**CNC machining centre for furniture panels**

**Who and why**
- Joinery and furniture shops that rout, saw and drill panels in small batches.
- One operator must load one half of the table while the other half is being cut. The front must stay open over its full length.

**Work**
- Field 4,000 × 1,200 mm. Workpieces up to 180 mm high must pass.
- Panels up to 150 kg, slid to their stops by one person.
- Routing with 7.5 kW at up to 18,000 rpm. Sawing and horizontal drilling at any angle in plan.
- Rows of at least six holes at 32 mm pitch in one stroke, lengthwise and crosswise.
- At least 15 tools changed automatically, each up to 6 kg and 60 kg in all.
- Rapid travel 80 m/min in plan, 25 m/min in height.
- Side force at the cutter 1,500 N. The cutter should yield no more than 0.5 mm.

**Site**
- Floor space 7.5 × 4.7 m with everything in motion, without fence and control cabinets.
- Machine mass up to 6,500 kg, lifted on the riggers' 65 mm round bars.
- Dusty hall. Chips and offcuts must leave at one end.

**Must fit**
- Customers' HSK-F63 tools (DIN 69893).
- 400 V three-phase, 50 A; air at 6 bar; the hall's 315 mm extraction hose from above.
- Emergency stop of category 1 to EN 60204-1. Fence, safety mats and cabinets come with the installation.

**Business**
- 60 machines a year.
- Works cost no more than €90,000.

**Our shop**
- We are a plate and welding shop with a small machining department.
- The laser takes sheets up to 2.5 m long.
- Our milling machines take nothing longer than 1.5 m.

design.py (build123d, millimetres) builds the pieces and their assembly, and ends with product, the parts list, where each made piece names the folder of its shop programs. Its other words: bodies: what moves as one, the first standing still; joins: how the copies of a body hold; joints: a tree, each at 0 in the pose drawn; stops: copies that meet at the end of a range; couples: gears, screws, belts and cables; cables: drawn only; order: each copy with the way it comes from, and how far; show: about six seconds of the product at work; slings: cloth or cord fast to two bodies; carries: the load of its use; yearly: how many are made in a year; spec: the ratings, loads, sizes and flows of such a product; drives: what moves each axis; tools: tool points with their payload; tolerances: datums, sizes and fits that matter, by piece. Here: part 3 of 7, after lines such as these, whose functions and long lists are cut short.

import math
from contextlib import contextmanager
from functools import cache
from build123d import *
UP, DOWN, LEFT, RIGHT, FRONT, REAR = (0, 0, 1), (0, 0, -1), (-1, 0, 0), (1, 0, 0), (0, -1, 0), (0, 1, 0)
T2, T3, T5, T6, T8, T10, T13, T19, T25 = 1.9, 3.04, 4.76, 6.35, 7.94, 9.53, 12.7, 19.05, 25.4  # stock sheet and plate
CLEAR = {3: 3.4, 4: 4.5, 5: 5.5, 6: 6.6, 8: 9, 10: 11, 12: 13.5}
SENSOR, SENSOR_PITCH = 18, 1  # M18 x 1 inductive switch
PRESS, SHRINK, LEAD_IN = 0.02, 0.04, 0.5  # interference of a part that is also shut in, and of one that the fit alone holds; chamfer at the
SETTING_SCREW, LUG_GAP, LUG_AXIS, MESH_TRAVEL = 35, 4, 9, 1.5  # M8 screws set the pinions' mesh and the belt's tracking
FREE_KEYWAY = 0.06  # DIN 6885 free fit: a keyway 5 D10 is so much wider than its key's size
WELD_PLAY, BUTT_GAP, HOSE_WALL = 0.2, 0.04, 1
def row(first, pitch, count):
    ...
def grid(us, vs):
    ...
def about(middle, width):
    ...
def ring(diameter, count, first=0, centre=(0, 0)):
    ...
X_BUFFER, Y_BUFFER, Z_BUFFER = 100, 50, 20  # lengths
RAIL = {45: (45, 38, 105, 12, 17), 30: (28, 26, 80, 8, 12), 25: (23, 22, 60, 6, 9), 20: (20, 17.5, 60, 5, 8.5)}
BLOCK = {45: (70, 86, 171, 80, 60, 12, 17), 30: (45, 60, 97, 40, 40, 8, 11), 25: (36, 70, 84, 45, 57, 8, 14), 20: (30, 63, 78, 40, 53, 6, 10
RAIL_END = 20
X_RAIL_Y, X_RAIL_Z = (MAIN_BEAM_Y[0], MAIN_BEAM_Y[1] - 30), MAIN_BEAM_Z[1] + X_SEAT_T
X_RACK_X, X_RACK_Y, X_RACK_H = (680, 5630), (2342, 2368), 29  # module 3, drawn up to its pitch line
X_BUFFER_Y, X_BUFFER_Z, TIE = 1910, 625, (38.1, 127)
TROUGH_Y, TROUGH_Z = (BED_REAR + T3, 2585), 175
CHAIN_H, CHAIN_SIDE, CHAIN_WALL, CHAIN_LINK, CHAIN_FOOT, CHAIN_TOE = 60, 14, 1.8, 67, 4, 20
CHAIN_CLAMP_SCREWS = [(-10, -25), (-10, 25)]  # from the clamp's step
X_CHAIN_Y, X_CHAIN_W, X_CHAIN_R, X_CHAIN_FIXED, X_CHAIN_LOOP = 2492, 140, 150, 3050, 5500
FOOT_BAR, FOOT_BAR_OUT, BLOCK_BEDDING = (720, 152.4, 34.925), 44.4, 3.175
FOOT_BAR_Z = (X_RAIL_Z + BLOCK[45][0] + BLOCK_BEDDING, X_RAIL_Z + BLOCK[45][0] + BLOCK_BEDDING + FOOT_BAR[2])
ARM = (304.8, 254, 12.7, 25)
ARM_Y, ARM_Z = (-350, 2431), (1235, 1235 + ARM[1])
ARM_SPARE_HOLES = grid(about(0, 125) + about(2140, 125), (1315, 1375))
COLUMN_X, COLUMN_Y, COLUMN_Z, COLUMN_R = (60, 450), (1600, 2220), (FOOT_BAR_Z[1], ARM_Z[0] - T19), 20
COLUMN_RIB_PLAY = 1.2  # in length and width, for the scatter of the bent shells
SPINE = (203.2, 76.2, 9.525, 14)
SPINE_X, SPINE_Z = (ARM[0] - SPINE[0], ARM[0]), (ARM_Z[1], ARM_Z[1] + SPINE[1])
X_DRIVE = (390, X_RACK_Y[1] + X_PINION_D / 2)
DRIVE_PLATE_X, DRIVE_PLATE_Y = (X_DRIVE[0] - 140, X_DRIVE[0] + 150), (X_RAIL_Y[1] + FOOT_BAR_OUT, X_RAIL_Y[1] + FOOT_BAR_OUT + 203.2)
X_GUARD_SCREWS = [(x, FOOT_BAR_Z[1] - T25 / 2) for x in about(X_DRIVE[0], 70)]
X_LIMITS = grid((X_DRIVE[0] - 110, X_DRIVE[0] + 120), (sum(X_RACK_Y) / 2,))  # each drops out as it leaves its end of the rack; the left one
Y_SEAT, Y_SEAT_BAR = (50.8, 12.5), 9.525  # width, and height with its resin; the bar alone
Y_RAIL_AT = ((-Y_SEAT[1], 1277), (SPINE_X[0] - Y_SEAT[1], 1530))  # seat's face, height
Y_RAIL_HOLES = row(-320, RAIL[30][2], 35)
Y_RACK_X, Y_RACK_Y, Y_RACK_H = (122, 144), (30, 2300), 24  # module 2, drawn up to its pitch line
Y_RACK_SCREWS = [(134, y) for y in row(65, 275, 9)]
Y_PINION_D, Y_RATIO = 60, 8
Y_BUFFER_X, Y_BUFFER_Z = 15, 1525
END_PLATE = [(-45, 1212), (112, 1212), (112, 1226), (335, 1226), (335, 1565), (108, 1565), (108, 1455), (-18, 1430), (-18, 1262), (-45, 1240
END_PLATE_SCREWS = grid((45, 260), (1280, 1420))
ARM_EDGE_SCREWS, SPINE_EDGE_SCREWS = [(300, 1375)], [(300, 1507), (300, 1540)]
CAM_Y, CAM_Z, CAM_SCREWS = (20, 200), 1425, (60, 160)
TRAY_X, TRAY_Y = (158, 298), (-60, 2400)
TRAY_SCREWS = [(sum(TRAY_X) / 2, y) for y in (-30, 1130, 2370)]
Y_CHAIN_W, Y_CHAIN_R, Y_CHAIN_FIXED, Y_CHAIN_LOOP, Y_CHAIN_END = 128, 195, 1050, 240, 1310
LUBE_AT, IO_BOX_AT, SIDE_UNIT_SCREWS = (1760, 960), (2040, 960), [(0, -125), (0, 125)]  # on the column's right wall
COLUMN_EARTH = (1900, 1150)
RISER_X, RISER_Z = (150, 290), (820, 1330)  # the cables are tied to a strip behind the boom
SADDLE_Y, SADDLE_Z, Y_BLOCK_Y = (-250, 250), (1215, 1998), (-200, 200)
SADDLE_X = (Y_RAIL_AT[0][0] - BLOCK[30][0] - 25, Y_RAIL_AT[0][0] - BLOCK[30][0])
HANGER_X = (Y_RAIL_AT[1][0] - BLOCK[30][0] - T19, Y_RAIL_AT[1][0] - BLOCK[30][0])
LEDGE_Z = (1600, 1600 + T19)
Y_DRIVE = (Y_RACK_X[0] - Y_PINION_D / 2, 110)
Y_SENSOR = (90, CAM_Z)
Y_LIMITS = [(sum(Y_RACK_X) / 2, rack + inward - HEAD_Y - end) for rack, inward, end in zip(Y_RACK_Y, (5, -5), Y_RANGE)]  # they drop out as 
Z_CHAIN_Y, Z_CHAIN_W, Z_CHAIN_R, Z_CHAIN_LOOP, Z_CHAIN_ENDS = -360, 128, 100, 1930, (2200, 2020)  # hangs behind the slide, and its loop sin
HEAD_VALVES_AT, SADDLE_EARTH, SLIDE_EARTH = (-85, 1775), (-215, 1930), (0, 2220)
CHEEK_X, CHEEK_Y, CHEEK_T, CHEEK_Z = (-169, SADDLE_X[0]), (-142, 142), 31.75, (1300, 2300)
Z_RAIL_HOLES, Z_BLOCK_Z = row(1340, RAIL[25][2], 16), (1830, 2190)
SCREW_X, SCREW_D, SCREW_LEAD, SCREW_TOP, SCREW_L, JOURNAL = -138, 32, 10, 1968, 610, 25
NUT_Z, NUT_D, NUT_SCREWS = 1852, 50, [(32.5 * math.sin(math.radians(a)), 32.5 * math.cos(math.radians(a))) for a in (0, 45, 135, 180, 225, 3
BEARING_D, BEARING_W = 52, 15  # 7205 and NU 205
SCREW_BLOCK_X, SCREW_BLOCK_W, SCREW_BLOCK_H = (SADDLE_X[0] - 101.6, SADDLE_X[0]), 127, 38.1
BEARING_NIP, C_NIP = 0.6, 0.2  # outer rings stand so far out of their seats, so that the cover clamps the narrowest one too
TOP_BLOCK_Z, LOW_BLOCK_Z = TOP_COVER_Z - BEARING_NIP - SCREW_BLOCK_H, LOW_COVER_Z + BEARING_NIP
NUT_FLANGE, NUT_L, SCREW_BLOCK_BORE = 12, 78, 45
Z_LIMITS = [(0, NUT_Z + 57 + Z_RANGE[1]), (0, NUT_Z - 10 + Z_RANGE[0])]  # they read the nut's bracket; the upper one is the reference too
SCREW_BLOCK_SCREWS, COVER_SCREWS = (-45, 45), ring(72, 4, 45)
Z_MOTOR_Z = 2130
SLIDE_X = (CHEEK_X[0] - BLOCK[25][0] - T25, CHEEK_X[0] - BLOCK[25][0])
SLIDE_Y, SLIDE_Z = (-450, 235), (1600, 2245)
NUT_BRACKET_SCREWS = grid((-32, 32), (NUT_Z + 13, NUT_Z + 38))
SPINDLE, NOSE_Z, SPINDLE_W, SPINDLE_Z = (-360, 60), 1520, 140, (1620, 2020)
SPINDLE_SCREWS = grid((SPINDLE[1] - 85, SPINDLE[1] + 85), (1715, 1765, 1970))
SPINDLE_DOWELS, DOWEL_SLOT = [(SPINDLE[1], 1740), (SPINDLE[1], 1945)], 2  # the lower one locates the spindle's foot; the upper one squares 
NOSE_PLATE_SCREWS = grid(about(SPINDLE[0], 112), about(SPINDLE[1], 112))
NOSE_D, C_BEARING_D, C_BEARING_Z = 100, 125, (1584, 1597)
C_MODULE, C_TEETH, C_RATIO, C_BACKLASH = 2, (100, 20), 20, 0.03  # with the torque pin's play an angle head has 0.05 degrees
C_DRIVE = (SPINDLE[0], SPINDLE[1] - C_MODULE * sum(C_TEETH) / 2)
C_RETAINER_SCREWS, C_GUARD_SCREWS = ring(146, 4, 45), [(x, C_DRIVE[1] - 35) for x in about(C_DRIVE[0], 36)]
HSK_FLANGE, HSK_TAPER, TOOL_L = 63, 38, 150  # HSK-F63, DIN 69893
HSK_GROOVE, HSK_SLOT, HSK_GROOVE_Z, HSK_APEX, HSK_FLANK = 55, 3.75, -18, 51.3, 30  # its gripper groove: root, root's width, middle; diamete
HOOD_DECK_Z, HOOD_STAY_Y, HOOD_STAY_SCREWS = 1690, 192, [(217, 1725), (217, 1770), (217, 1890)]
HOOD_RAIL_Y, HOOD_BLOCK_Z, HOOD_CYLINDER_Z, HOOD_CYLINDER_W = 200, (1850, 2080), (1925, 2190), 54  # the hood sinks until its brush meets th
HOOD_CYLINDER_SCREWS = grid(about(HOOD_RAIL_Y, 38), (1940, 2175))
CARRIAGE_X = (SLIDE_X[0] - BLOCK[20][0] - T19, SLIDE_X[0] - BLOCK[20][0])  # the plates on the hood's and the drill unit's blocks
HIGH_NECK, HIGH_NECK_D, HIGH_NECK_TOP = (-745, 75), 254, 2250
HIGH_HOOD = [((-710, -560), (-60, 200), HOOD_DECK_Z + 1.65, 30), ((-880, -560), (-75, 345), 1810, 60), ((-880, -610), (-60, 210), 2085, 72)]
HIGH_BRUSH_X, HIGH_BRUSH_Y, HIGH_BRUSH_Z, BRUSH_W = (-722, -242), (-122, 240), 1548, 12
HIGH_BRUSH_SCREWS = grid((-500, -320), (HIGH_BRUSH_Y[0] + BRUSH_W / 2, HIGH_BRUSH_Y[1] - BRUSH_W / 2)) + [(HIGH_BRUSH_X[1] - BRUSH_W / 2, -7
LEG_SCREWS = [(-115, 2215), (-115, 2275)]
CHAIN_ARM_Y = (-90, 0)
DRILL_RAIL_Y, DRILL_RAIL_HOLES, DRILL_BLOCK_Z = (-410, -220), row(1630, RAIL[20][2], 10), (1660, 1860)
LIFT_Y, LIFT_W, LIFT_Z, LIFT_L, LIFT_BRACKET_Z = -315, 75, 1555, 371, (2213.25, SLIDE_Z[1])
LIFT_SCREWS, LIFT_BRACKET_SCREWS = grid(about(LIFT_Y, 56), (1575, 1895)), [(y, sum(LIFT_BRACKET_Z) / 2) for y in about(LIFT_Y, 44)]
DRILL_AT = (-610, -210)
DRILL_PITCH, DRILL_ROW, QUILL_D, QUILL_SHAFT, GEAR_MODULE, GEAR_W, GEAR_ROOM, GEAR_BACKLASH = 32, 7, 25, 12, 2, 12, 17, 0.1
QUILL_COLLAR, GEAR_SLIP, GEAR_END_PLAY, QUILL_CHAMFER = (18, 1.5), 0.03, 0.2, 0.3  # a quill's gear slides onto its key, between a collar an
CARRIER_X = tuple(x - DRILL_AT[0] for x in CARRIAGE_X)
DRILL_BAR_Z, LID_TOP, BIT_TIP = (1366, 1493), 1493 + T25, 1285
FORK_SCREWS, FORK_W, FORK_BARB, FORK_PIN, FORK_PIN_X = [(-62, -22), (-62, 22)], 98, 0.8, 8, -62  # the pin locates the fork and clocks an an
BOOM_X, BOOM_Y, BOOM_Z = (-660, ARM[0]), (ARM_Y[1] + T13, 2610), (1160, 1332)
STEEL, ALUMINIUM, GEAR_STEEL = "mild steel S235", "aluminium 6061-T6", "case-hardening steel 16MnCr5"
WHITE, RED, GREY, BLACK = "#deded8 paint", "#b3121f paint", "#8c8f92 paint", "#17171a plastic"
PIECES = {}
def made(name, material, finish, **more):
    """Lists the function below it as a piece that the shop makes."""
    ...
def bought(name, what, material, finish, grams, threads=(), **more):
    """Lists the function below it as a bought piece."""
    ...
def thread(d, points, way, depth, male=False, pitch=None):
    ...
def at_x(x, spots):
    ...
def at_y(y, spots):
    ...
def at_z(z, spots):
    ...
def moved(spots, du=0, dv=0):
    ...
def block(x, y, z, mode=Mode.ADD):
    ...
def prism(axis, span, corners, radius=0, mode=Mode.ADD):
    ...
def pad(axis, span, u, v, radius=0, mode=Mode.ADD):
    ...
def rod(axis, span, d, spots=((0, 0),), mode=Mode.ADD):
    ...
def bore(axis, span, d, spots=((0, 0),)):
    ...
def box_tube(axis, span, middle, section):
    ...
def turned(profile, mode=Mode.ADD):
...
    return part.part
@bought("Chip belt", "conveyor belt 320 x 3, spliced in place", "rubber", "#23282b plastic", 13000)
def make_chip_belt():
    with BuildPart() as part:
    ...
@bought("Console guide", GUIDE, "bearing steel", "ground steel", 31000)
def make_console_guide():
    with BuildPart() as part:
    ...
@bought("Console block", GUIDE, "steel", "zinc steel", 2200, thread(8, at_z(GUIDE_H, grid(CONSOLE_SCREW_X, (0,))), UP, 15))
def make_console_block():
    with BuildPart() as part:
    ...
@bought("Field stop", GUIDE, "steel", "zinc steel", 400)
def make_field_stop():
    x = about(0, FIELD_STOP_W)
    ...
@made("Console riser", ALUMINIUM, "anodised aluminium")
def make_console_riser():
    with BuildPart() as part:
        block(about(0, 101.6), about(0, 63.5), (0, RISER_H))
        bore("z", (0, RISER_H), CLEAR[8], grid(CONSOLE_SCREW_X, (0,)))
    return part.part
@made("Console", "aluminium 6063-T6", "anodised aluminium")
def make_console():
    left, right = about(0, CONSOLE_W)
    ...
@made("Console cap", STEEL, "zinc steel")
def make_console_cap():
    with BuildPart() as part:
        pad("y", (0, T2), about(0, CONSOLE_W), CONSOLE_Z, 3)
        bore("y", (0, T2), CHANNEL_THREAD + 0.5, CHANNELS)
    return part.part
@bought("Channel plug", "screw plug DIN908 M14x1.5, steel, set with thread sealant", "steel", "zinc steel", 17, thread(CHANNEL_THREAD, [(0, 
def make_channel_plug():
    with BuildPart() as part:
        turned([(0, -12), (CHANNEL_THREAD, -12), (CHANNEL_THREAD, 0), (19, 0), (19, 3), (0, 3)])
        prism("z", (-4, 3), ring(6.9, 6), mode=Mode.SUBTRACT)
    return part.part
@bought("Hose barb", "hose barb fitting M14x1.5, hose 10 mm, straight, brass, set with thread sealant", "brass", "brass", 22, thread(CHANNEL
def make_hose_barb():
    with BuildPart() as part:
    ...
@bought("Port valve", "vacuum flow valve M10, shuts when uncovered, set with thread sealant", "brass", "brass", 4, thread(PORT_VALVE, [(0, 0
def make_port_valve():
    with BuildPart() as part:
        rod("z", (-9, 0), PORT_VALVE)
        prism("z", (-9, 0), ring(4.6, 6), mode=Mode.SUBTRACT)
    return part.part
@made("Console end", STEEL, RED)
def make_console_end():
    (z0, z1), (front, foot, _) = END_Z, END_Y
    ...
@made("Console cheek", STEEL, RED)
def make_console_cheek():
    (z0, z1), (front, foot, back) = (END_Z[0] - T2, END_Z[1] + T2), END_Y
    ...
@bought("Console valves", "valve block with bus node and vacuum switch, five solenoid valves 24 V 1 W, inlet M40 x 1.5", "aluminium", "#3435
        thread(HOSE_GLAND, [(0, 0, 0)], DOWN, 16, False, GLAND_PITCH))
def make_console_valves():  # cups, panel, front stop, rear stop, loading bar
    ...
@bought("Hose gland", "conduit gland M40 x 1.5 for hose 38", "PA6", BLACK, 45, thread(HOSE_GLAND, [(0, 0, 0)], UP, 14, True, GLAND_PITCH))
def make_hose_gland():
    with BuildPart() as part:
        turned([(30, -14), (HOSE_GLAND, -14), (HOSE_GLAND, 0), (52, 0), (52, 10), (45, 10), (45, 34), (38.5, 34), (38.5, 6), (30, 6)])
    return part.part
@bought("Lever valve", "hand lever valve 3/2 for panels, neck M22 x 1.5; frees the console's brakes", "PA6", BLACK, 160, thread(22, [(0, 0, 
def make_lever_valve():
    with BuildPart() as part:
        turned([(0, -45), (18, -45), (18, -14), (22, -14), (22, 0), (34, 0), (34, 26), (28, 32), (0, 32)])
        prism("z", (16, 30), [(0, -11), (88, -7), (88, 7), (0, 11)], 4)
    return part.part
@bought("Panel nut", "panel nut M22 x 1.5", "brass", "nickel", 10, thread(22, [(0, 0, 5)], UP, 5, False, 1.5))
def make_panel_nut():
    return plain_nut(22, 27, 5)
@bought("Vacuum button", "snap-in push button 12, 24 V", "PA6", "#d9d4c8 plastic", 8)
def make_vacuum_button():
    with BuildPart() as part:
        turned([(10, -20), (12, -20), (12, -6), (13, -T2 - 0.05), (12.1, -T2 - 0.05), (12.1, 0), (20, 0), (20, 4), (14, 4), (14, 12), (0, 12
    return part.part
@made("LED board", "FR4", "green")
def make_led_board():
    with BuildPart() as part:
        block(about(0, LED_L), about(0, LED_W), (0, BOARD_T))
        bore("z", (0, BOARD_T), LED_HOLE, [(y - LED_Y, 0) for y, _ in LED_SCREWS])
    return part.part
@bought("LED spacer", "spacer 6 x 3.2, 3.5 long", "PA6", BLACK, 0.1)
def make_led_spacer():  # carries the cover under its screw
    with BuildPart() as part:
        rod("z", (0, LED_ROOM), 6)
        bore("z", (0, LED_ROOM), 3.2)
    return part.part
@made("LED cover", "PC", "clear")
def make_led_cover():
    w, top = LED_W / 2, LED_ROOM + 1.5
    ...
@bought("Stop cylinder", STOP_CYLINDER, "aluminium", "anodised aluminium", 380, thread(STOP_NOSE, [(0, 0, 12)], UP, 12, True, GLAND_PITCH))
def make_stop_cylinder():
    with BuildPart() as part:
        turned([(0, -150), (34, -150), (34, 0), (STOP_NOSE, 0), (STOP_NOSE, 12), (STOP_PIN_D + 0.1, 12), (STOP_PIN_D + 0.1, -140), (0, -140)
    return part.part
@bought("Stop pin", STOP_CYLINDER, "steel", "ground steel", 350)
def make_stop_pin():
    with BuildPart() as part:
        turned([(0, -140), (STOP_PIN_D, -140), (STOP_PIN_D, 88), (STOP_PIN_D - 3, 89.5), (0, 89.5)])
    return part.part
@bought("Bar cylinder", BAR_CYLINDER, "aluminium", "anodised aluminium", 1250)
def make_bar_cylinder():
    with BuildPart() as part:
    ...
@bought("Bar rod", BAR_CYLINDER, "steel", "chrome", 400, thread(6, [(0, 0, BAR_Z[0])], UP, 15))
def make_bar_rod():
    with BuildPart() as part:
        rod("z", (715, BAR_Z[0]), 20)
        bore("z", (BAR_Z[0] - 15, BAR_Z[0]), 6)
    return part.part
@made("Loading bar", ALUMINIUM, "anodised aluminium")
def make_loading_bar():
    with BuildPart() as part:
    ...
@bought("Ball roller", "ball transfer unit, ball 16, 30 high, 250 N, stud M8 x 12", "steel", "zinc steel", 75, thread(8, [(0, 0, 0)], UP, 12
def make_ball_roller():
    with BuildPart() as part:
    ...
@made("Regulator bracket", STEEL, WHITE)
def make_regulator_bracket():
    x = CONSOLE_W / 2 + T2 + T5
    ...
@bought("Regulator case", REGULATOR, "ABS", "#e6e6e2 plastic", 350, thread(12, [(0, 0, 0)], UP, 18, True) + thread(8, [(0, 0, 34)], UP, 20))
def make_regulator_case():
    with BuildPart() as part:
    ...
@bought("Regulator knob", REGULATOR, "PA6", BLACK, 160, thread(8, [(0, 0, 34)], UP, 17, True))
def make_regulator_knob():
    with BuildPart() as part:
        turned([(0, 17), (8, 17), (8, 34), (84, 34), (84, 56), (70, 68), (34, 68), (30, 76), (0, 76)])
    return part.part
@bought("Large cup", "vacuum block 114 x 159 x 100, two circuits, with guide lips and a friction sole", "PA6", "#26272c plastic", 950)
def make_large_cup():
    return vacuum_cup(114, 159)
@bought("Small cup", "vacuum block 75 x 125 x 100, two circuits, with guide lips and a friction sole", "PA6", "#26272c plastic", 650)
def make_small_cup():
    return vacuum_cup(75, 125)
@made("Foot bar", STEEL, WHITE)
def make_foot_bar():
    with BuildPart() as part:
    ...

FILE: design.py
@bedding("Block bedding", 60)
def make_block_bedding():
    return resin_strip(about(0, 120), about(0, BLOCK[45][1]), (0, BLOCK_BEDDING), [(12, block_holes(45))])


@made("Tie bar", STEEL, WHITE)
def make_tie_bar():  # meets the X buffers
    inside = FOOT_BAR[1] - FOOT_BAR_OUT
    with BuildPart() as part:
        block(about(0, TIE[0]), (X_RAIL_Y[0] + inside, X_RAIL_Y[1] - inside), (FOOT_BAR_Z[1] - TIE[1], FOOT_BAR_Z[1]))
    return part.part


def column_half(wall):
    seam = sum(COLUMN_X) / 2 + math.copysign(BUTT_GAP / 2, wall - sum(COLUMN_X) / 2)
    y0, y1 = COLUMN_Y[0] + T13, COLUMN_Y[1] - T13
    bent("z", COLUMN_Z, [(seam, y0), (wall, y0), (wall, y1), (seam, y1)], T13, COLUMN_R)


@made("Left column shell", STEEL, WHITE)
def make_left_column_shell():
    with BuildPart() as part:
        column_half(COLUMN_X[0] + T13)
    return part.part


@made("Right column shell", STEEL, WHITE)
def make_right_column_shell():
    with BuildPart() as part:
        column_half(COLUMN_X[1] - T13)
        bore("x", (COLUMN_X[1] - T13, COLUMN_X[1]), 6, moved(SIDE_UNIT_SCREWS, *LUBE_AT) + moved(SIDE_UNIT_SCREWS, *IO_BOX_AT) + [COLUMN_EARTH])
    return part.part


@made("Column rib", STEEL, WHITE)
def make_column_rib():  # butts against the left shell's wall
    x = (COLUMN_X[0] + T13 + BUTT_GAP, COLUMN_X[1] - T13 - COLUMN_RIB_PLAY)
    y = about(sum(COLUMN_Y) / 2, COLUMN_Y[1] - COLUMN_Y[0] - 2 * T13 - COLUMN_RIB_PLAY)
    with BuildPart() as part:
        pad("z", (0, T13), x, y, COLUMN_R + 2)
        bore("z", (0, T13), 120, [(sum(x) / 2, sum(y) / 2)])
    return part.part


@made("Column cap", STEEL, WHITE)
def make_column_cap():
    with BuildPart() as part:
        pad("z", (COLUMN_Z[1], ARM_Z[0]), (15, COLUMN_X[1] + 20), (COLUMN_Y[0] - 20, COLUMN_Y[1] + 20), 20)
    return part.part


@made("Drive plate", STEEL, WHITE)
def make_drive_plate():
    z = (FOOT_BAR_Z[1] - T25, FOOT_BAR_Z[1])
    with BuildPart() as part:
        block(DRIVE_PLATE_X, DRIVE_PLATE_Y, z)
        bore("z", z, SERVO["X"][1] + 2 * MESH_TRAVEL + 2, [X_DRIVE])
        bore("z", z, SERVO["X"][3], servo_screws("X", X_DRIVE))
        bore("z", z, SENSOR, X_LIMITS)
        tapped("y", DRIVE_PLATE_Y[1], -12, 6, X_GUARD_SCREWS)
    return part.part


@made("X pinion guard", STEEL, WHITE)
def make_x_pinion_guard():  # stepped over the rack
    (x0, x1), back, floor, top, gap = about(X_DRIVE[0], 110), DRIVE_PLATE_Y[1], X_RAIL_Z - 5, FOOT_BAR_Z[1] - T25 - 2, 0.3
    near, far, step = X_RACK_Y[1] + 12, DRIVE_PLATE_Y[0] + 4, X_RAIL_Z + X_RACK_H + 4
    side = [(near, floor), (back - gap, floor), (back - gap, top), (far, top), (far, step), (near, step)]
    with BuildPart() as part:
        folded([at_z(floor, [(x0, back), (x1, back), (x1, near), (x0, near)]), at_x(x0, side), at_x(x1, side),
                at_y(back, [(x0 + gap, floor), (x1 - gap, floor), (x1 - gap, FOOT_BAR_Z[1]), (x0 + gap, FOOT_BAR_Z[1])])], T2, 3)
        bore("y", (back, back + T2), CLEAR[6], X_GUARD_SCREWS)
    return part.part


X_CLAMP = (DRIVE_PLATE_X[0] + 60, X_CHAIN_Y + X_CHAIN_W / 2 + CHAIN_TOE + 0.2, TROUGH_Z + 2 * X_CHAIN_R)
X_CLAMP_SCREWS = [(X_CLAMP[0] + v, X_CLAMP[1] - u) for u, v in CHAIN_CLAMP_SCREWS]


@made("Chain driver", STEEL, WHITE)
def make_chain_driver():
    x, z = DRIVE_PLATE_X[0], X_CLAMP[2]
    with BuildPart() as part:
        bent("y", (X_CHAIN_Y - 80, X_CHAIN_Y + 120), [(x, FOOT_BAR_Z[1]), (x, z), (x + 110, z)], T6, 8)
        pad("x", (x - T6, x), about(X_CHAIN_Y, 116), (z + 24, z + 94), 8, Mode.SUBTRACT)
        bore("z", (z - T6, z), 6, X_CLAMP_SCREWS)
    return part.part


@made("Arm", STEEL, WHITE)
def make_arm():
    with BuildPart() as part:
        box_tube("y", ARM_Y, (ARM[0] / 2, sum(ARM_Z) / 2), ARM)
        bore("x", (0, ARM[2]), 6, grid(CAM_SCREWS, (CAM_Z,)))
        bore("x", (0, ARM[2]), 10, ARM_SPARE_HOLES)
        tapped("y", ARM_Y[0], 12, 5, ARM_EDGE_SCREWS)
    return part.part


Y_CHAIN_SCREWS = grid(about(sum(TRAY_X) / 2, 60), (Y_CHAIN_FIXED - 7,))


@made("Spine", STEEL, WHITE)
def make_spine():
    with BuildPart() as part:
        box_tube("y", ARM_Y, (sum(SPINE_X) / 2, sum(SPINE_Z) / 2), SPINE)
        bore("z", (SPINE_Z[1] - SPINE[2], SPINE_Z[1]), 6, Y_RACK_SCREWS + TRAY_SCREWS + Y_CHAIN_SCREWS)
        tapped("y", ARM_Y[0], 12, 5, SPINE_EDGE_SCREWS)
    return part.part


Y_SEAT_X, Y_SEAT_Z = (Y_RAIL_HOLES[0] - RAIL_END, Y_RAIL_HOLES[-1] + RAIL_END), (-Y_SEAT[1], Y_SEAT_BAR - Y_SEAT[1])


@made("Arm rail seat", STEEL, WHITE)
def make_arm_rail_seat():
    with BuildPart() as part:
        block(Y_SEAT_X, about(0, Y_SEAT[0]), Y_SEAT_Z)
        bore("z", Y_SEAT_Z, RAIL[30][3], grid(Y_RAIL_HOLES, (0,)))
    return part.part


@bedding("Arm rail bedding", 1000)
def make_arm_rail_bedding():  # one master casts both, each with an edge under its rail
    return resin_strip(Y_SEAT_X, about(0, Y_SEAT[0]), (Y_SEAT_Z[1], 0), [(RAIL[30][3], grid(Y_RAIL_HOLES, (0,)))], (RAIL[30][0] / 2, Y_SEAT[0] / 2))


@made("Arm bulkhead", STEEL, WHITE)
def make_arm_bulkhead():
    inset, y = ARM[2] + WELD_PLAY, (ARM_Y[0], ARM_Y[0] + T13)
    with BuildPart() as part:
        pad("y", y, (inset, ARM[0] - inset), (ARM_Z[0] + inset, ARM_Z[1] - inset), ARM[3] - ARM[2])
        bore("y", y, 8, END_PLATE_SCREWS)
    return part.part


@made("Arm end cover", STEEL, WHITE)
def make_arm_end_cover():
    y = (ARM_Y[0] - T6, ARM_Y[0])
    with BuildPart() as part:
        prism("y", y, END_PLATE, 4)
        bore("y", y, CLEAR[8], END_PLATE_SCREWS)
        bore("y", y, CLEAR[5], ARM_EDGE_SCREWS + SPINE_EDGE_SCREWS)
    return part.part


@made("Arm rear plate", STEEL, WHITE)
def make_arm_rear_plate():
    with BuildPart() as part:
        pad("y", (ARM_Y[1], BOOM_Y[0]), (-15, ARM[0] + 10), (BOOM_Z[0], SPINE_Z[1]), 8)
        bore("y", (ARM_Y[1], BOOM_Y[0]), 10, [(Y_BUFFER_X, Y_BUFFER_Z)])
    return part.part


@made("Buffer lug", STEEL, WHITE)
def make_buffer_lug():  # welded round the arm's edge; the lower rail and the upper blocks pass beside it
    y, (left, right), top = (ARM_Y[0], ARM_Y[0] + T19), about(Y_BUFFER_X, Y_BUFFER + 4), Y_BUFFER_Z + 30
    with BuildPart() as part:
        prism("y", y, [(left, top), (left, ARM_Z[1] - 45), (right, ARM_Z[1] - 45), (right, top)])
        pad("y", y, (0, ARM[0]), ARM_Z, ARM[3], Mode.SUBTRACT)
        bore("y", y, 10, [(Y_BUFFER_X, Y_BUFFER_Z)])
    return part.part


@made("Cable riser", STEEL, WHITE)
def make_cable_riser():
    y = (BOOM_Y[1], BOOM_Y[1] + T6)
    with BuildPart() as part:
        pad("y", y, RISER_X, RISER_Z, 8)
        slots("y", y, 8, about(0, 14), grid(row(RISER_X[0] + 22, 32, 4), row(RISER_Z[0] + 30, 150, 4)))  # for the cable ties
    return part.part


@made("Reference cam", STEEL, "blackened steel")
def make_reference_cam():
    with BuildPart() as part:
        block((-T13, 0), CAM_Y, about(CAM_Z, 38.1))
        counterbored("x", (-T13, 0), 6, grid(CAM_SCREWS, (CAM_Z,)))
    return part.part


Y_RACK_SET = "rack and pinion set, module 2, 30 teeth, hardened and ground, rack 2270 long"


@bought("Y rack", Y_RACK_SET, "steel", "blackened steel", 9300)
def make_y_rack():
    with BuildPart() as part:
        block(Y_RACK_X, Y_RACK_Y, (0, Y_RACK_H))
        counterbored("z", (Y_RACK_H, 0), 6, Y_RACK_SCREWS)
    return part.part


@bought("Y pinion", Y_RACK_SET, "steel", "ground steel", 360)
def make_y_pinion():
    return rack_pinion(Y_PINION_D, SERVO["Y"][6], 22)


TRAY_FLOOR = SPINE_Z[1] + T3


@made("Chain tray", STEEL, WHITE)
def make_chain_tray():
    with BuildPart() as part:
        bent("y", TRAY_Y, [(TRAY_X[0], TRAY_FLOOR + 24), (TRAY_X[0], TRAY_FLOOR), (TRAY_X[1], TRAY_FLOOR), (TRAY_X[1], TRAY_FLOOR + 24)], T3, 3)
        bore("z", (SPINE_Z[1], TRAY_FLOOR), CLEAR[6], TRAY_SCREWS + Y_CHAIN_SCREWS)
    return part.part


@bought("Y energy chain", "energy chain 60 x 128, radius 195", "PA6", BLACK, 2500)
def make_y_energy_chain():
    with BuildPart() as part:
        energy_chain(Y_CHAIN_W, Y_CHAIN_R, Y_CHAIN_FIXED - Y_CHAIN_LOOP, Y_CHAIN_END - Y_CHAIN_LOOP, -1)
    return part.part


def side_unit(width, depth):
    block((0, 5), about(0, 60), about(0, 276))
    pad("x", (5, depth), about(0, width), about(0, 210), 10)
    bore("x", (0, 5), CLEAR[6], SIDE_UNIT_SCREWS)

@bought("Lubrication pump", "central lubrication pump 24 V 40 W with metering valves and level switch", "aluminium", GREY, 4500)
def make_lubrication_pump():
    with BuildPart() as part:
        side_unit(130, 60)
        rod("z", (-20, 100), 50, [(60, 0)])
    return part.part


@bought("Remote IO box", "remote I/O station, 24 V, 32 inputs, 16 outputs, on the field bus", "aluminium", GREY, 3500)
def make_remote_io_box():
    with BuildPart() as part:
        side_unit(220, 80)
    return part.part


@bought("Head valves", "valve terminal on the field bus, 24 V, three 5/2 solenoid valves 1 W, 16 inputs", "aluminium", "#34353a paint", 1400)
def make_head_valves():  # tool release, hood, blast gate
    with BuildPart() as part:
        side_unit(110, 50)
    return part.part


# ======================================================================================== saddle
Y_BLOCK_SCREWS = [[p for y in Y_BLOCK_Y for p in moved(block_holes(30), y, z)] for _, z in Y_RAIL_AT]


@made("Saddle plate", STEEL, WHITE)
def make_saddle_plate():
    with BuildPart() as part:
        block(SADDLE_X, SADDLE_Y, SADDLE_Z)
        bore("x", SADDLE_X, CLEAR[8], Y_BLOCK_SCREWS[0])
        bore("x", SADDLE_X, 15, Y_BLOCK_SCREWS[1])  # the upper blocks' screws pass through
        bore("x", SADDLE_X, 10, grid(SCREW_BLOCK_SCREWS, (TOP_BLOCK_Z + SCREW_BLOCK_H / 2, LOW_BLOCK_Z + SCREW_BLOCK_H / 2)))
        bore("x", SADDLE_X, SENSOR, [Y_SENSOR, *Z_LIMITS])
        bore("x", SADDLE_X, 6, moved(SIDE_UNIT_SCREWS, *HEAD_VALVES_AT) + [SADDLE_EARTH])
    return part.part


@made("Saddle ledge", STEEL, WHITE)
def make_saddle_ledge():
    with BuildPart() as part:
        prism("z", LEDGE_Z, [(SADDLE_X[1], SADDLE_Y[0]), (60, SADDLE_Y[0]), (152, 0), (152, SADDLE_Y[1]), (SADDLE_X[1], SADDLE_Y[1])])
        bore("z", LEDGE_Z, SERVO["Y"][1] + 2 * MESH_TRAVEL + 2, [Y_DRIVE])
        bore("z", LEDGE_Z, SERVO["Y"][3], servo_screws("Y", Y_DRIVE))
        bore("z", LEDGE_Z, SENSOR, Y_LIMITS)
    return part.part


@made("Saddle hanger", STEEL, WHITE)
def make_saddle_hanger():
    with BuildPart() as part:
        block(HANGER_X, SADDLE_Y, (LEDGE_Z[0] - 101.6, LEDGE_Z[0]))
        counterbored("x", HANGER_X, 8, Y_BLOCK_SCREWS[1], 8.2)
    return part.part


@made("Saddle striker", STEEL, WHITE)
def make_saddle_striker():  # closes the room between plate and hanger, and meets a Y buffer
    with BuildPart() as part:
        block((SADDLE_X[1], HANGER_X[0]), about(0, T13), (LEDGE_Z[0] - 101.6, LEDGE_Z[0]))
    return part.part


@made("Saddle gusset", STEEL, WHITE)
def make_saddle_gusset():
    with BuildPart() as part:
        prism("y", about(0, T10), [(0, 0), (85, 0), (85, 15), (15, 200), (0, 200)])
    return part.part


@made("Saddle cheek", STEEL, WHITE)
def make_saddle_cheek():
    with BuildPart() as part:
        block(CHEEK_X, about(0, CHEEK_T), CHEEK_Z)
        tapped("x", CHEEK_X[0], 14, RAIL[25][3], grid((0,), Z_RAIL_HOLES))
        bore("y", about(0, CHEEK_T), 10, LEG_SCREWS)
    return part.part


@made("Z motor plate", STEEL, WHITE)
def make_z_motor_plate():
    z, y = (Z_MOTOR_Z - T19, Z_MOTOR_Z), CHEEK_Y[1] - CHEEK_T / 2
    side = [(SCREW_X - 64, 70), (CHEEK_X[0] + 8, y), (SCREW_X + 66, y)]
    with BuildPart() as part:
        prism("z", z, side + [(u, -v) for u, v in side[::-1]])
        seat("z", z[::-1], SERVO["Z"][1], [(SCREW_X, 0)])
        bore("z", z, SERVO["Z"][3], servo_screws("Z", (SCREW_X, 0)))
    return part.part


CHAIN_ARM_Z = TRAY_FLOOR + 2 * Y_CHAIN_R
Y_CLAMP = (sum(TRAY_X) / 2 - Y_CHAIN_W / 2 - CHAIN_TOE - 0.2, sum(CHAIN_ARM_Y) / 2, CHAIN_ARM_Z)


@made("Chain arm", STEEL, WHITE)
def make_chain_arm():
    z = (CHAIN_ARM_Z - T10, CHAIN_ARM_Z)
    with BuildPart() as part:
        block((SADDLE_X[1], 162), CHAIN_ARM_Y, z)
        bore("z", z, 6, moved(CHAIN_CLAMP_SCREWS, *Y_CLAMP[:2]))
    return part.part


Z_CLAMP = (SLIDE_X[1] + 2 * Z_CHAIN_R, Z_CHAIN_Y + Z_CHAIN_W / 2 + CHAIN_TOE + 0.2, Z_CHAIN_ENDS[1] - 30)
Z_CLAMP_SCREWS = [(Z_CLAMP[1] - u, Z_CLAMP[2] + v) for u, v in CHAIN_CLAMP_SCREWS]
Z_CHAIN_SCREWS = grid(about(Z_CHAIN_Y, 60), (Z_CHAIN_ENDS[0] - 7,))


@made("Chain bracket", STEEL, WHITE)
def make_chain_bracket():
    x, y = Z_CLAMP[0] - T6, SADDLE_Y[0] + 20
    with BuildPart() as part:
        bent("z", about(Z_CLAMP[2], 90), [(SADDLE_X[1], y), (x, y), (x, Z_CHAIN_Y - Z_CHAIN_W / 2)], T6, 8)
        bore("x", (x, Z_CLAMP[0]), 6, Z_CLAMP_SCREWS)
    return part.part


@bought("Z energy chain", "energy chain 60 x 128, radius 100, with strain relief at both ends", "PA6", BLACK, 900)
def make_z_energy_chain():
    with BuildPart() as part:
        energy_chain(Z_CHAIN_W, Z_CHAIN_R, *[z - Z_CHAIN_LOOP for z in Z_CHAIN_ENDS], 1)
    return part.part


@made("Chain clamp", ALUMINIUM, "anodised aluminium")
def make_chain_clamp():
    with BuildPart() as part:
        block(about(-3, 38.1), about(0, 80), (0, T19))
        block((0, CHAIN_TOE), about(0, 80), (0, CHAIN_FOOT), Mode.SUBTRACT)
        bore("z", (0, T19), CLEAR[6], CHAIN_CLAMP_SCREWS)
    return part.part


# ---- Z drive
BALL_SCREW = "ball screw and nut 32 x 10, thread 610 long, 47.1 kN"
LOCK_NUT_Z, JOURNAL_TOP, JOURNAL_END, DRIVE_END = 47, 65, -SCREW_L - 2 * BEARING_W, 20


@bought("Ball screw", BALL_SCREW, "bearing steel", "bright steel", 4000,
        thread(JOURNAL, [(0, 0, JOURNAL_TOP)], UP, JOURNAL_TOP - LOCK_NUT_Z + 3, True, 1.5) + thread(JOURNAL, [(0, 0, JOURNAL_END)], DOWN, BEARING_W + 1, True, 1.5))
def make_ball_screw():  # its threads run on under the spacer and the floating ring, so that the lock nuts clamp
    with BuildPart() as part:
        turned([(0, JOURNAL_END), (JOURNAL - 1, JOURNAL_END), (JOURNAL, JOURNAL_END + LEAD_IN), (JOURNAL, -SCREW_L), (SCREW_D, -SCREW_L), (SCREW_D, 0), (JOURNAL, 0),
                (JOURNAL, JOURNAL_TOP), (DRIVE_END, JOURNAL_TOP), (DRIVE_END, 94.5), (DRIVE_END - 1, 95), (0, 95)])
    return part.part


@bought("Ball nut", BALL_SCREW, "bearing steel", "grey steel", 935)
def make_ball_nut():
    with BuildPart() as part:
        rod("z", (-NUT_FLANGE, 0), 80)
        block(about(0, 62), about(0, 80), (-NUT_FLANGE, 0), Mode.INTERSECT)
        rod("z", (0, NUT_L), NUT_D - 0.02)
        bore("z", (-NUT_FLANGE, NUT_L), SCREW_D + 0.1)
        bore("z", (-NUT_FLANGE, 0), CLEAR[8], NUT_SCREWS)
    return part.part


@bought("Ring buffer", "polyurethane ring buffer 51 x 34 x 20 with a spigot 45", "rubber", "black rubber", 35)
def make_ring_buffer():
    with BuildPart() as part:
        turned([(34, -6), (SCREW_BLOCK_BORE + 0.1, -6), (SCREW_BLOCK_BORE + 0.1, 0), (51, 0), (51, Z_BUFFER), (34, Z_BUFFER)])
    return part.part


@made("Nut bracket", STEEL, "blackened steel")
def make_nut_bracket():
    z = (NUT_Z, NUT_Z + 50.8)
    with BuildPart() as part:
        block((SLIDE_X[1], SCREW_X + 42), about(0, 101.6), z)
        seat("z", z, NUT_D, [(SCREW_X, 0)])
        tapped("z", NUT_Z, 15, 8, moved(NUT_SCREWS, SCREW_X))
        tapped("x", SLIDE_X[1], 18, 10, NUT_BRACKET_SCREWS)
    return part.part


@made("Bearing block", STEEL, "blackened steel")
def make_bearing_block():
    x, z = tuple(v - SCREW_X for v in SCREW_BLOCK_X), about(0, SCREW_BLOCK_H)
    with BuildPart() as part:
        block(x, about(0, SCREW_BLOCK_W), z)
        bore("z", z, SCREW_BLOCK_BORE)
        seat("z", (z[1], z[1] - 2 * BEARING_W + BEARING_NIP), BEARING_D - PRESS)
        tapped("z", z[1], -12, 6, COVER_SCREWS)
        counterbored("x", x, 10, grid(SCREW_BLOCK_SCREWS, (0,)))
    return part.part


def bearing_ring(inside, outside, width):
    with BuildPart() as part:
        turned([(inside, 0), (outside, 0), (outside, width), (inside, width)])
    return part.part


THRUST_PAIR = "angular contact ball bearing 7205, matched pair, 25 x 52 x 30"


@bought("Thrust outer ring", THRUST_PAIR, "bearing steel", "bright steel", 170)
def make_thrust_outer_ring():
    return bearing_ring(33.7, BEARING_D, 2 * BEARING_W)


@bought("Thrust inner ring", THRUST_PAIR, "bearing steel", "bright steel", 90)
def make_thrust_inner_ring():
    return bearing_ring(JOURNAL, 33.6, 2 * BEARING_W)


FLOATING = "cylindrical roller bearing NU 205, 25 x 52 x 15"  # lets the screw grow as it warms


@bought("Floating outer ring", FLOATING, "bearing steel", "bright steel", 100)
def make_floating_outer_ring():
    return bearing_ring(33.7, BEARING_D, BEARING_W)


@bought("Floating inner ring", FLOATING, "bearing steel", "bright steel", 35)
def make_floating_inner_ring():
    return bearing_ring(JOURNAL, 33.6, BEARING_W)


@made("Bearing spacer", "steel C45", "blackened steel")
def make_bearing_spacer():
    return bearing_ring(JOURNAL + 0.1, 33, LOCK_NUT_Z - 2 * BEARING_W)


@made("Outer spacer", "steel C45", "blackened steel")
def make_outer_spacer():
    return bearing_ring(COVER[2], BEARING_D - 0.1, BEARING_W)


COVER = (88, 34, 45, 8)  # outside, bore, recess, thickness


@made("Bearing cover", STEEL, "blackened steel")
def make_bearing_cover():
    outside, inside, recess, top = COVER
    with BuildPart() as part:
        turned([(recess, 0), (outside, 0), (outside, top), (inside, top), (inside, 2), (recess, 2)])
        bore("z", (0, top), CLEAR[6], COVER_SCREWS)
    return part.part


@bought("Screw lock nut", "precision lock nut M25 x 1.5", "steel", "blackened steel", 80, thread(JOURNAL, [(0, 0, 14)], UP, 14, False, 1.5))
def make_screw_lock_nut():
    with BuildPart() as part:
        turned([(JOURNAL, 0), (33, 0), (33, 1), (40, 1), (40, 14), (JOURNAL, 14)])
        with PolarLocations(20, 4):
            Box(4, 5, 28, mode=Mode.SUBTRACT)
    return part.part


@bought("Coupling", "bellows coupling with clamp hubs, 30 Nm, bores 20 and 24", "aluminium", "anodised aluminium", 280)
def make_coupling():
    shaft = SERVO["Z"][6]
    with BuildPart() as part:
        bellows = [(54 - 10 * (k % 2), 26 + 2.25 * k) for k in range(9)]
        turned([(DRIVE_END, 0), (56, 0), (56, 25), *bellows, (56, 45), (56, 70), (shaft, 70), (shaft, 42), (DRIVE_END, 28)])
    return part.part


Z_SERVO = "AC servo motor 400 V 2 kW, 6 Nm, 16 Nm peak, with spring-applied brake 24 V, encoder and thermal protector"


@bought("Z motor", Z_SERVO, "steel", "#2a2c30 paint", 10800)
def make_z_motor():
    return motor_case("Z")


@bought("Z rotor", Z_SERVO, "steel", "bright steel", 800)
def make_z_rotor():
    return motor_rotor("Z")


# ======================================================================================== Z slide and spindle
Z_BLOCK_SCREWS = [(y + v, z + u) for y in CHEEK_Y for z in Z_BLOCK_Z for u, v in block_holes(25)]
SPINDLE_BACK = SPINDLE[0] + SPINDLE_W / 2
DOWEL = 10


@made("Z slide", ALUMINIUM, "anodised aluminium")
def make_z_slide():
    with BuildPart() as part:
        pad("x", SLIDE_X, SLIDE_Y, SLIDE_Z, 12)
        pad("x", SLIDE_X, (-75, 75), (2030, 2190), 20, Mode.SUBTRACT)  # reaches the coupling
        counterbored("x", SLIDE_X, 8, Z_BLOCK_SCREWS, 8.4)
        counterbored("x", SLIDE_X, 10, NUT_BRACKET_SCREWS)
        bore("x", SLIDE_X, 10, SPINDLE_SCREWS)
        bore("x", SLIDE_X, 8, LIFT_BRACKET_SCREWS + moved(LIFT_BRACKET_SCREWS, HOOD_RAIL_Y - LIFT_Y))
        bore("x", SLIDE_X, 6, [SLIDE_EARTH, *Z_CHAIN_SCREWS])
        seat("x", SLIDE_X, DOWEL - PRESS, SPINDLE_DOWELS)
        tapped("x", SLIDE_X[0], 13, RAIL[20][3], grid((*DRILL_RAIL_Y, HOOD_RAIL_Y), DRILL_RAIL_HOLES))
    return part.part

PIECES["Dowel"] = {"bought": f"ISO2338 {DOWEL}x90"}


def make_dowel():
    return dowel_pin(DOWEL, 90)


SPINDLE_FOOT_W = 203.2
SPINDLE_FOOT_Y, SPINDLE_FOOT_Z = about(SPINDLE[1], SPINDLE_FOOT_W), (1695, 1990)


@made("Spindle bracket", ALUMINIUM, "anodised aluminium")
def make_spindle_bracket():
    x = (SPINDLE_BACK, SLIDE_X[0])
    with BuildPart() as part:
        block(x, SPINDLE_FOOT_Y, SPINDLE_FOOT_Z)
        pad("x", x, about(SPINDLE[1], 120), (1775, 1910), 15, Mode.SUBTRACT)
        bore("x", x, CLEAR[10], SPINDLE_SCREWS)
        bore("x", x, DOWEL + 0.02, SPINDLE_DOWELS)
    return part.part


ELECTROSPINDLE = "electrospindle motor 7.5 kW, 1500 to 18000 rpm, water cooled, with thermal protector, HSK-F63, 11 kN drawbar"
NOSE_THREAD, NOSE_THREAD_Z = 98, (C_BEARING_Z[0] - 12, C_BEARING_Z[0] + 0.3)  # it runs on under the inner ring, so that the nut clamps


@bought("Spindle housing", ELECTROSPINDLE, "aluminium", "anodised aluminium", 27000,
        thread(6, at_z(SPINDLE_Z[0], NOSE_PLATE_SCREWS), DOWN, 14) + thread(NOSE_THREAD, [(*SPINDLE, NOSE_THREAD_Z[0])], DOWN, NOSE_THREAD_Z[1] - NOSE_THREAD_Z[0], True, 1.5))
def make_spindle_housing():
    with BuildPart() as part:
        pad("z", SPINDLE_Z, about(SPINDLE[0], SPINDLE_W), about(SPINDLE[1], SPINDLE_W), 6)
        block((SPINDLE_BACK - 20, SPINDLE_BACK), SPINDLE_FOOT_Y, SPINDLE_FOOT_Z)
        for d, z in ((108, (C_BEARING_Z[1], SPINDLE_Z[0])), (NOSE_D + PRESS, (NOSE_THREAD_Z[1], C_BEARING_Z[1])), (NOSE_THREAD, NOSE_THREAD_Z), (88, (NOSE_Z + 8, C_BEARING_Z[0]))):
            rod("z", z, d, [SPINDLE])
        rod("z", (SPINDLE_Z[1], SPINDLE_Z[1] + 90), 112, [SPINDLE])  # tool release cylinder
        bore("z", (NOSE_Z, 1980), HSK_FLANGE + 0.1, [SPINDLE])
        bore("z", (SPINDLE_Z[0], SPINDLE_Z[0] + 14), 6, NOSE_PLATE_SCREWS)
        bore("x", (SPINDLE_BACK - 20, SPINDLE_BACK), CLEAR[10], SPINDLE_SCREWS)
        bore("x", (SPINDLE_BACK - 12, SPINDLE_BACK), DOWEL + 0.02, SPINDLE_DOWELS[:1])
        with BuildSketch(Plane.YZ.offset(SPINDLE_BACK)) as slot:
            with Locations(SPINDLE_DOWELS[1]):
                SlotCenterToCenter(DOWEL_SLOT, DOWEL + 0.02, 90)
        extrude(slot.sketch, -12, mode=Mode.SUBTRACT)
    return part.part


@bought("Spindle shaft", ELECTROSPINDLE, "steel", "ground steel", 7000)
def make_spindle_shaft():
    with BuildPart() as part:
        turned([(HSK_TAPER - PRESS, 0), (HSK_FLANGE, 0), (HSK_FLANGE, 459.9), (0, 459.9), (0, 28), (HSK_TAPER - 2.8 - PRESS, 28)])  # taper 1:10
    return part.part


@made("Nose plate", ALUMINIUM, "anodised aluminium")
def make_nose_plate():
    z = (SPINDLE_Z[0] - T13, SPINDLE_Z[0])
    with BuildPart() as part:
        pad("z", z, about(SPINDLE[0], SPINDLE_W), (C_DRIVE[1] - 42, SPINDLE[1] + SPINDLE_W / 2), 6)
        seat("z", z[::-1], 108.04, [SPINDLE])
        seat("z", z[::-1], SERVO["C"][1], [C_DRIVE])
        bore("z", z, SERVO["C"][3], servo_screws("C", C_DRIVE))
        bore("z", z, 4, C_GUARD_SCREWS)
        counterbored("z", z, 6, NOSE_PLATE_SCREWS)
    return part.part


C_GEAR_W, C_SKIRT_D, C_RING_BORE, C_PIN_CIRCLE, C_PIN = 18, 152, 118, 135, 10
C_RING_TOP = C_BEARING_Z[1] - C_NIP


@made("C ring", "alloy steel 42CrMo4", "blackened steel")
def make_c_ring():  # from its top
    bottom, floor = NOSE_Z + 10 - C_RING_TOP, C_BEARING_Z[0] - C_RING_TOP
    with BuildPart() as part:
        spur(C_MODULE, C_TEETH[0], (-C_GEAR_W, 0), C_BACKLASH)
        rod("z", (bottom, -C_GEAR_W), C_SKIRT_D)
        bore("z", (bottom, 0), C_RING_BORE)
        seat("z", (0, floor), C_BEARING_D - PRESS)
        tapped("z", 0, -9, 4, C_RETAINER_SCREWS)
        seat("z", (bottom, bottom + 20), C_PIN + 0.02, ring(C_PIN_CIRCLE, 3, 30), C_PIN + 2)  # reamed, for the angle heads' torque pins
    return part.part


@made("C retainer", STEEL, "blackened steel")
def make_c_retainer():
    with BuildPart() as part:
        rod("z", (0, T3), 160)
        bore("z", (0, T3), C_RING_BORE)
        bore("z", (0, T3), CLEAR[4], C_RETAINER_SCREWS)
    return part.part


C_BEARING = "thin section four-point ball bearing 100 x 125 x 13, sealed"


@bought("C outer ring", C_BEARING, "bearing steel", "bright steel", 170)
def make_c_outer_ring():
    return bearing_ring(110.1, C_BEARING_D, 13)


@bought("C inner ring", C_BEARING, "bearing steel", "bright steel", 140)
def make_c_inner_ring():
    return bearing_ring(NOSE_D, 110, 13)


@bought("Nose nut", "ring nut M98 x 1.5", "steel", "blackened steel", 140, thread(NOSE_THREAD, [(0, 0, 10)], UP, 10, False, 1.5))
def make_nose_nut():
    return bearing_ring(NOSE_THREAD, 109, 10)


@made("C pinion", GEAR_STEEL, "blackened steel")
def make_c_pinion():  # the shrink fit carries the torque without play, and the key backs it up
    with BuildPart() as part:
        spur(C_MODULE, C_TEETH[1], (0, C_GEAR_W + 4), C_BACKLASH)
        for span in ((0, C_GEAR_W + 4), (C_GEAR_W + 4, 0)):
            seat("z", span, SERVO["C"][6] - SHRINK)
        keyway(SERVO["C"][6], (0, C_GEAR_W + 4), FREE_KEYWAY)
    return part.part


C_GUARD_Z = (C_BEARING_Z[1] - C_GEAR_W - 9, SPINDLE_Z[0] - T13)


@made("C pinion guard", "PETG", BLACK)
def make_c_pinion_guard():
    room = (C_GUARD_Z[0] + 3, C_GUARD_Z[1])
    with BuildPart() as part:
        pad("z", C_GUARD_Z, about(C_DRIVE[0], 56), (C_DRIVE[1] - 42, C_DRIVE[1] + 32), 6)
        for teeth, centre in zip(C_TEETH, (SPINDLE, C_DRIVE)):
            bore("z", room, C_MODULE * (teeth + 2) + 6, [centre])
        bore("z", C_GUARD_Z, CLEAR[4], C_GUARD_SCREWS)
    return part.part


def groove_half(d):
    """Half the width of the gripper groove's V at a diameter."""
    return (d - HSK_APEX) / 2 * math.tan(math.radians(HSK_FLANK))


def groove_d(half):
    return HSK_APEX + 2 * half / math.tan(math.radians(HSK_FLANK))


def hsk_shank(body, length):
    """HSK-F63 to DIN 69893, from its gauge face, with a body below."""
    flank = [(HSK_FLANGE, groove_half(HSK_FLANGE)), (groove_d(HSK_SLOT / 2), HSK_SLOT / 2), (HSK_GROOVE, HSK_SLOT / 2)]
    groove = [(d, HSK_GROOVE_Z + h) for d, h in flank] + [(d, HSK_GROOVE_Z - h) for d, h in flank[::-1]]
    turned([(28, 25), (HSK_TAPER - 2.5, 25), (HSK_TAPER, 0), (HSK_FLANGE, 0), *groove,
            (HSK_FLANGE, -26), (body - 8, -26), (body - 8, 25 - length), (body, 25 - length), (body, 3 - length), (body - 6, -length), (0, -length), (0, 4), (28, 4)])


@bought("Tool holder", "collet chuck HSK-F63, ER32", "steel", "grey steel", 1000)
def make_tool_holder():
    with BuildPart() as part:
        hsk_shank(50, 76)
    return part.part


@bought("Router tool", "collet chuck HSK-F63 with a two-flute carbide router bit 20", "steel", "grey steel", 1250)
def make_router_tool():
    with BuildPart() as part:
        hsk_shank(50, 76)
        rod("z", (-TOOL_L, -76), 20)
        for s in (-1, 1):  # flutes, each leaving a bevelled edge
            prism("z", (-TOOL_L, -95), [(3 * s, 0), (12 * s, -2 * s), (12 * s, 9 * s), (3 * s, 9 * s)], mode=Mode.SUBTRACT)
    return part.part


def angle_head():
    """Out of the spindle, the sprung torque pin locks the shank to the housing; in the magazine the slot in its tail sits on the fork's pin."""
    collar, slot = (-58, -38), FORK_PIN / 2 + 0.05
    hsk_shank(70, 125)
    rod("z", collar, 100)
    pad("z", collar, (FORK_PIN_X - 18, C_PIN_CIRCLE / 2 + 13), (-13, 13), 2)
    side = [(FORK_PIN_X + 6, slot), (FORK_PIN_X - 8, slot), (FORK_PIN_X - 18, slot + 5)]
    prism("z", collar, side + [(x, -y) for x, y in side[::-1]], mode=Mode.SUBTRACT)
    rod("z", (collar[1], 8), 22, [(C_PIN_CIRCLE / 2, 0)])
    rod("z", (8, 20), C_PIN, [(C_PIN_CIRCLE / 2, 0)])  # it stands 16 deep in the C ring, and its taper finds the hole from 2.5 off
    with Locations((C_PIN_CIRCLE / 2, 0, 23)):
        Cone(C_PIN / 2, C_PIN / 2 - 1.5, 6)


def saw_blade(d, x, z):
    tips, gullets = ring(d, 24, 0, (0, z)), ring(d - 16, 24, 2, (0, z))
    prism("x", (x, x + 3), [p for pair in zip(tips, gullets) for p in pair])
    rod("x", (0, x + 9), 44, [(0, z)])


@bought("Saw head", "angle head HSK-F63 with torque pin, locating slot and a saw blade 180", "steel", "#45464b paint", 5600)
def make_saw_head():
    with BuildPart() as part:
        angle_head()
        pad("z", (-215, -125), (-40, 40), (-40, 40), 8)
        saw_blade(180, 54, -175)
    return part.part


@bought("Tilting saw head", "tilting angle head HSK-F63 with torque pin, locating slot and a saw blade 160", "steel", "#55555a paint", 6000)
def make_tilting_saw_head():
    with BuildPart() as part:
        angle_head()
        pad("z", (-150, -125), (-38, 38), (-50, 50), 8)
        rod("y", (-48, 48), 84, [(0, -182)])
        saw_blade(160, 54, -182)
    return part.part


@bought("Tilting drill head", "tilting angle head HSK-F63 with torque pin, locating slot and a drill 10", "steel", "#55555a paint", 5200)
def make_tilting_drill_head():
    with BuildPart() as part:
        angle_head()
        pad("z", (-150, -125), (-38, 38), (-50, 50), 8)
        rod("y", (-48, 48), 84, [(0, -182)])
        rod("x", (0, 62), 28, [(0, -182)])
        rod("x", (62, 100), 10, [(0, -182)])
    return part.part


# ---- High hood, round the spindle
def hood_half(low, high, half):
    with BuildPart() as part:
        mantle(low, high, half)
    return part.part


@made("High hood lower front", STEEL, RED)
def make_high_hood_lower_front():
    return hood_half(HIGH_HOOD[0], HIGH_HOOD[1], 0)


@made("High hood lower rear", STEEL, RED)
def make_high_hood_lower_rear():
    return hood_half(HIGH_HOOD[0], HIGH_HOOD[1], 1)


@made("High hood upper front", STEEL, RED)
def make_high_hood_upper_front():
    return hood_half(HIGH_HOOD[1], HIGH_HOOD[2], 0)


@made("High hood upper rear", STEEL, RED)
def make_high_hood_upper_rear():
    return hood_half(HIGH_HOOD[1], HIGH_HOOD[2], 1)


def hood_cap(section, neck, d):
    x, y, z, corner = section
    with BuildPart() as part:
        prism("z", (z, z + T2), octagon(x, y, corner), 8)
        bore("z", (z, z + T2), d - 4, [neck])
    return part.part


def duct_tube(d, length):
    with BuildPart() as part:
        rod("z", (0, length), d)
        bore("z", (0, length), d - 4)
    return part.part


@made("High hood cap", STEEL, RED)
def make_high_hood_cap():
    return hood_cap(HIGH_HOOD[2], HIGH_NECK, HIGH_NECK_D)


@made("High neck", STEEL, RED)
def make_high_neck():
    return duct_tube(HIGH_NECK_D, HIGH_NECK_TOP - HIGH_HOOD[2][2] - T2)


def high_outline(out=0):
    """Round the spindle; the last corner is cut to pass the hood's rail."""
    (x0, x1), (y0, y1) = ((low - out, high + out) for low, high in (HIGH_BRUSH_X, HIGH_BRUSH_Y))
    return [(x1, y0), (x0 + 50, y0), (x0, y0 + 50), (x0, y1 - 50), (x0 + 50, y1), (x1 - 40, y1), (x1, y1 - 80)]


@made("High hood deck", STEEL, RED)
def make_high_hood_deck():
    z = (HOOD_DECK_Z - T3, HOOD_DECK_Z)
    x, y, _, corner = HIGH_HOOD[0]
    with BuildPart() as part:
        prism("z", z, high_outline(2), 4)
        prism("z", z, octagon((x[0] + 4, x[1] - 4), (y[0] + 4, y[1] - 4), corner), 4, Mode.SUBTRACT)
        prism("z", z, octagon((SPINDLE[0] - 108, SPINDLE[0] + 105), (C_DRIVE[1] - 46, SPINDLE[1] + 107), 20), 8, Mode.SUBTRACT)  # passes the C ring and its drive
        bore("z", z, CLEAR[5], HIGH_BRUSH_SCREWS)
    return part.part


@made("Hood stay", STEEL, RED)
def make_hood_stay():
    x, duct, top = CARRIAGE_X[0] - T5, HIGH_HOOD[1][0][1] + T2, 1910
    with BuildPart() as part:
        folded([at_y(HOOD_STAY_Y, [(x, HOOD_DECK_Z), (x, top), (x - 40, top), (duct, HIGH_HOOD[1][2] - 5), (duct, HOOD_DECK_Z)]),
                at_x(x, [(HOOD_STAY_Y, HOOD_DECK_Z), (HOOD_STAY_Y, top), (SLIDE_Y[1], top), (SLIDE_Y[1], HOOD_DECK_Z)])], T5, 5)
        bore("x", (x, CARRIAGE_X[0]), CLEAR[8], HOOD_STAY_SCREWS)
    return part.part


HOOD_BLOCK_SCREWS = [(HOOD_RAIL_Y + v, z + u) for z in HOOD_BLOCK_Z for u, v in block_holes(20)]
HOOD_CYLINDER, HOOD_ROD = "profile air cylinder 40 x 160 with cross holes and end switches, 754 N at 6 bar", (CARRIAGE_X[0] - LIFT_W / 2, HOOD_RAIL_Y)


@made("Hood carrier", ALUMINIUM, "anodised aluminium")
def make_hood_carrier():
    with BuildPart() as part:
        block(CARRIAGE_X, about(HOOD_RAIL_Y, 69.85), (HOOD_DECK_Z + 10, HOOD_CYLINDER_Z[1]))
        counterbored("x", CARRIAGE_X, 6, HOOD_BLOCK_SCREWS, 8)
        bore("x", CARRIAGE_X, 8, HOOD_STAY_SCREWS)
        bore("x", CARRIAGE_X, 6, HOOD_CYLINDER_SCREWS)
    return part.part


@bought("Hood cylinder", HOOD_CYLINDER, "aluminium", "anodised aluminium", 1200)
def make_hood_cylinder():
    (x, y), (z0, z1), w = HOOD_ROD, HOOD_CYLINDER_Z, HOOD_CYLINDER_W
    with BuildPart() as part:
        pad("z", (z0, z1), about(x, w - 6), about(y, w - 6), 10)
        for z in ((z0, z0 + 33), (z1 - 33, z1)):
            block((x - w / 2, CARRIAGE_X[0]), about(y, w), z)
        bore("z", (z0 + 35, z1), 16.1, [HOOD_ROD])
        bore("x", (x - w / 2, CARRIAGE_X[0]), CLEAR[6], HOOD_CYLINDER_SCREWS)
    return part.part


@bought("Hood rod", HOOD_CYLINDER, "steel", "chrome", 400, thread(10, [(*HOOD_ROD, LIFT_BRACKET_Z[0])], UP, 22))
def make_hood_rod():
    with BuildPart() as part:
        rod("z", (HOOD_CYLINDER_Z[0] + 35, LIFT_BRACKET_Z[0]), 16, [HOOD_ROD])
        bore("z", (LIFT_BRACKET_Z[0] - 22, LIFT_BRACKET_Z[0]), 10, [HOOD_ROD])
    return part.part


def strip_brush(path, z, holder):
    """A strip brush inside an open run of corners: a holder at the top, and a curtain of bristles."""
    def band(out, width):
        corners, sides = [Vector(p) for p in path], []
        normals = [Vector((q - p).Y, (p - q).X).normalized() for p, q in zip(corners, corners[1:])]
        for depth in (out, out + width):
            sides.append([tuple(p + (a + b) * (depth / (1 + a.dot(b))))[:2] for p, a, b in zip(corners, normals[:1] + normals, normals + normals[-1:])])
        return sides[0] + sides[1][::-1]

    prism("z", (z[1] - holder, z[1]), band(0, BRUSH_W))
    prism("z", (z[0], z[1] - holder), band(1, 6))


@bought("High brush", "strip brush, bristles 120, bent to shape", "PA6", "#3a2c28 plastic", 1150, thread(5, at_z(HOOD_DECK_Z - T3, HIGH_BRUSH_SCREWS), UP, 15))
def make_high_brush():  # closed all round; the air comes in through the bristles and the deck's window
    top = HOOD_DECK_Z - T3
    with BuildPart() as part:
        strip_brush(high_outline() + [(HIGH_BRUSH_X[1], HIGH_BRUSH_Y[0] + BRUSH_W + 0.5)], (HIGH_BRUSH_Z, top), 20)
        bore("z", (top - 15, top), 5, HIGH_BRUSH_SCREWS)
    return part.part


# ======================================================================================== drill unit
DRILL_BLOCK_SCREWS = [(y - DRILL_AT[1] + v, z + u) for y in DRILL_RAIL_Y for z in DRILL_BLOCK_Z for u, v in block_holes(20)]
LIFT_AT = (CARRIER_X[0] - LIFT_W / 2, LIFT_Y - DRILL_AT[1])
GEAR_Z = DRILL_BAR_Z[1] + 2
CIRCLIP_Z = GEAR_Z + GEAR_W + GEAR_END_PLAY
CARRIER_LIFT_SCREWS = moved(LIFT_SCREWS, -DRILL_AT[1])
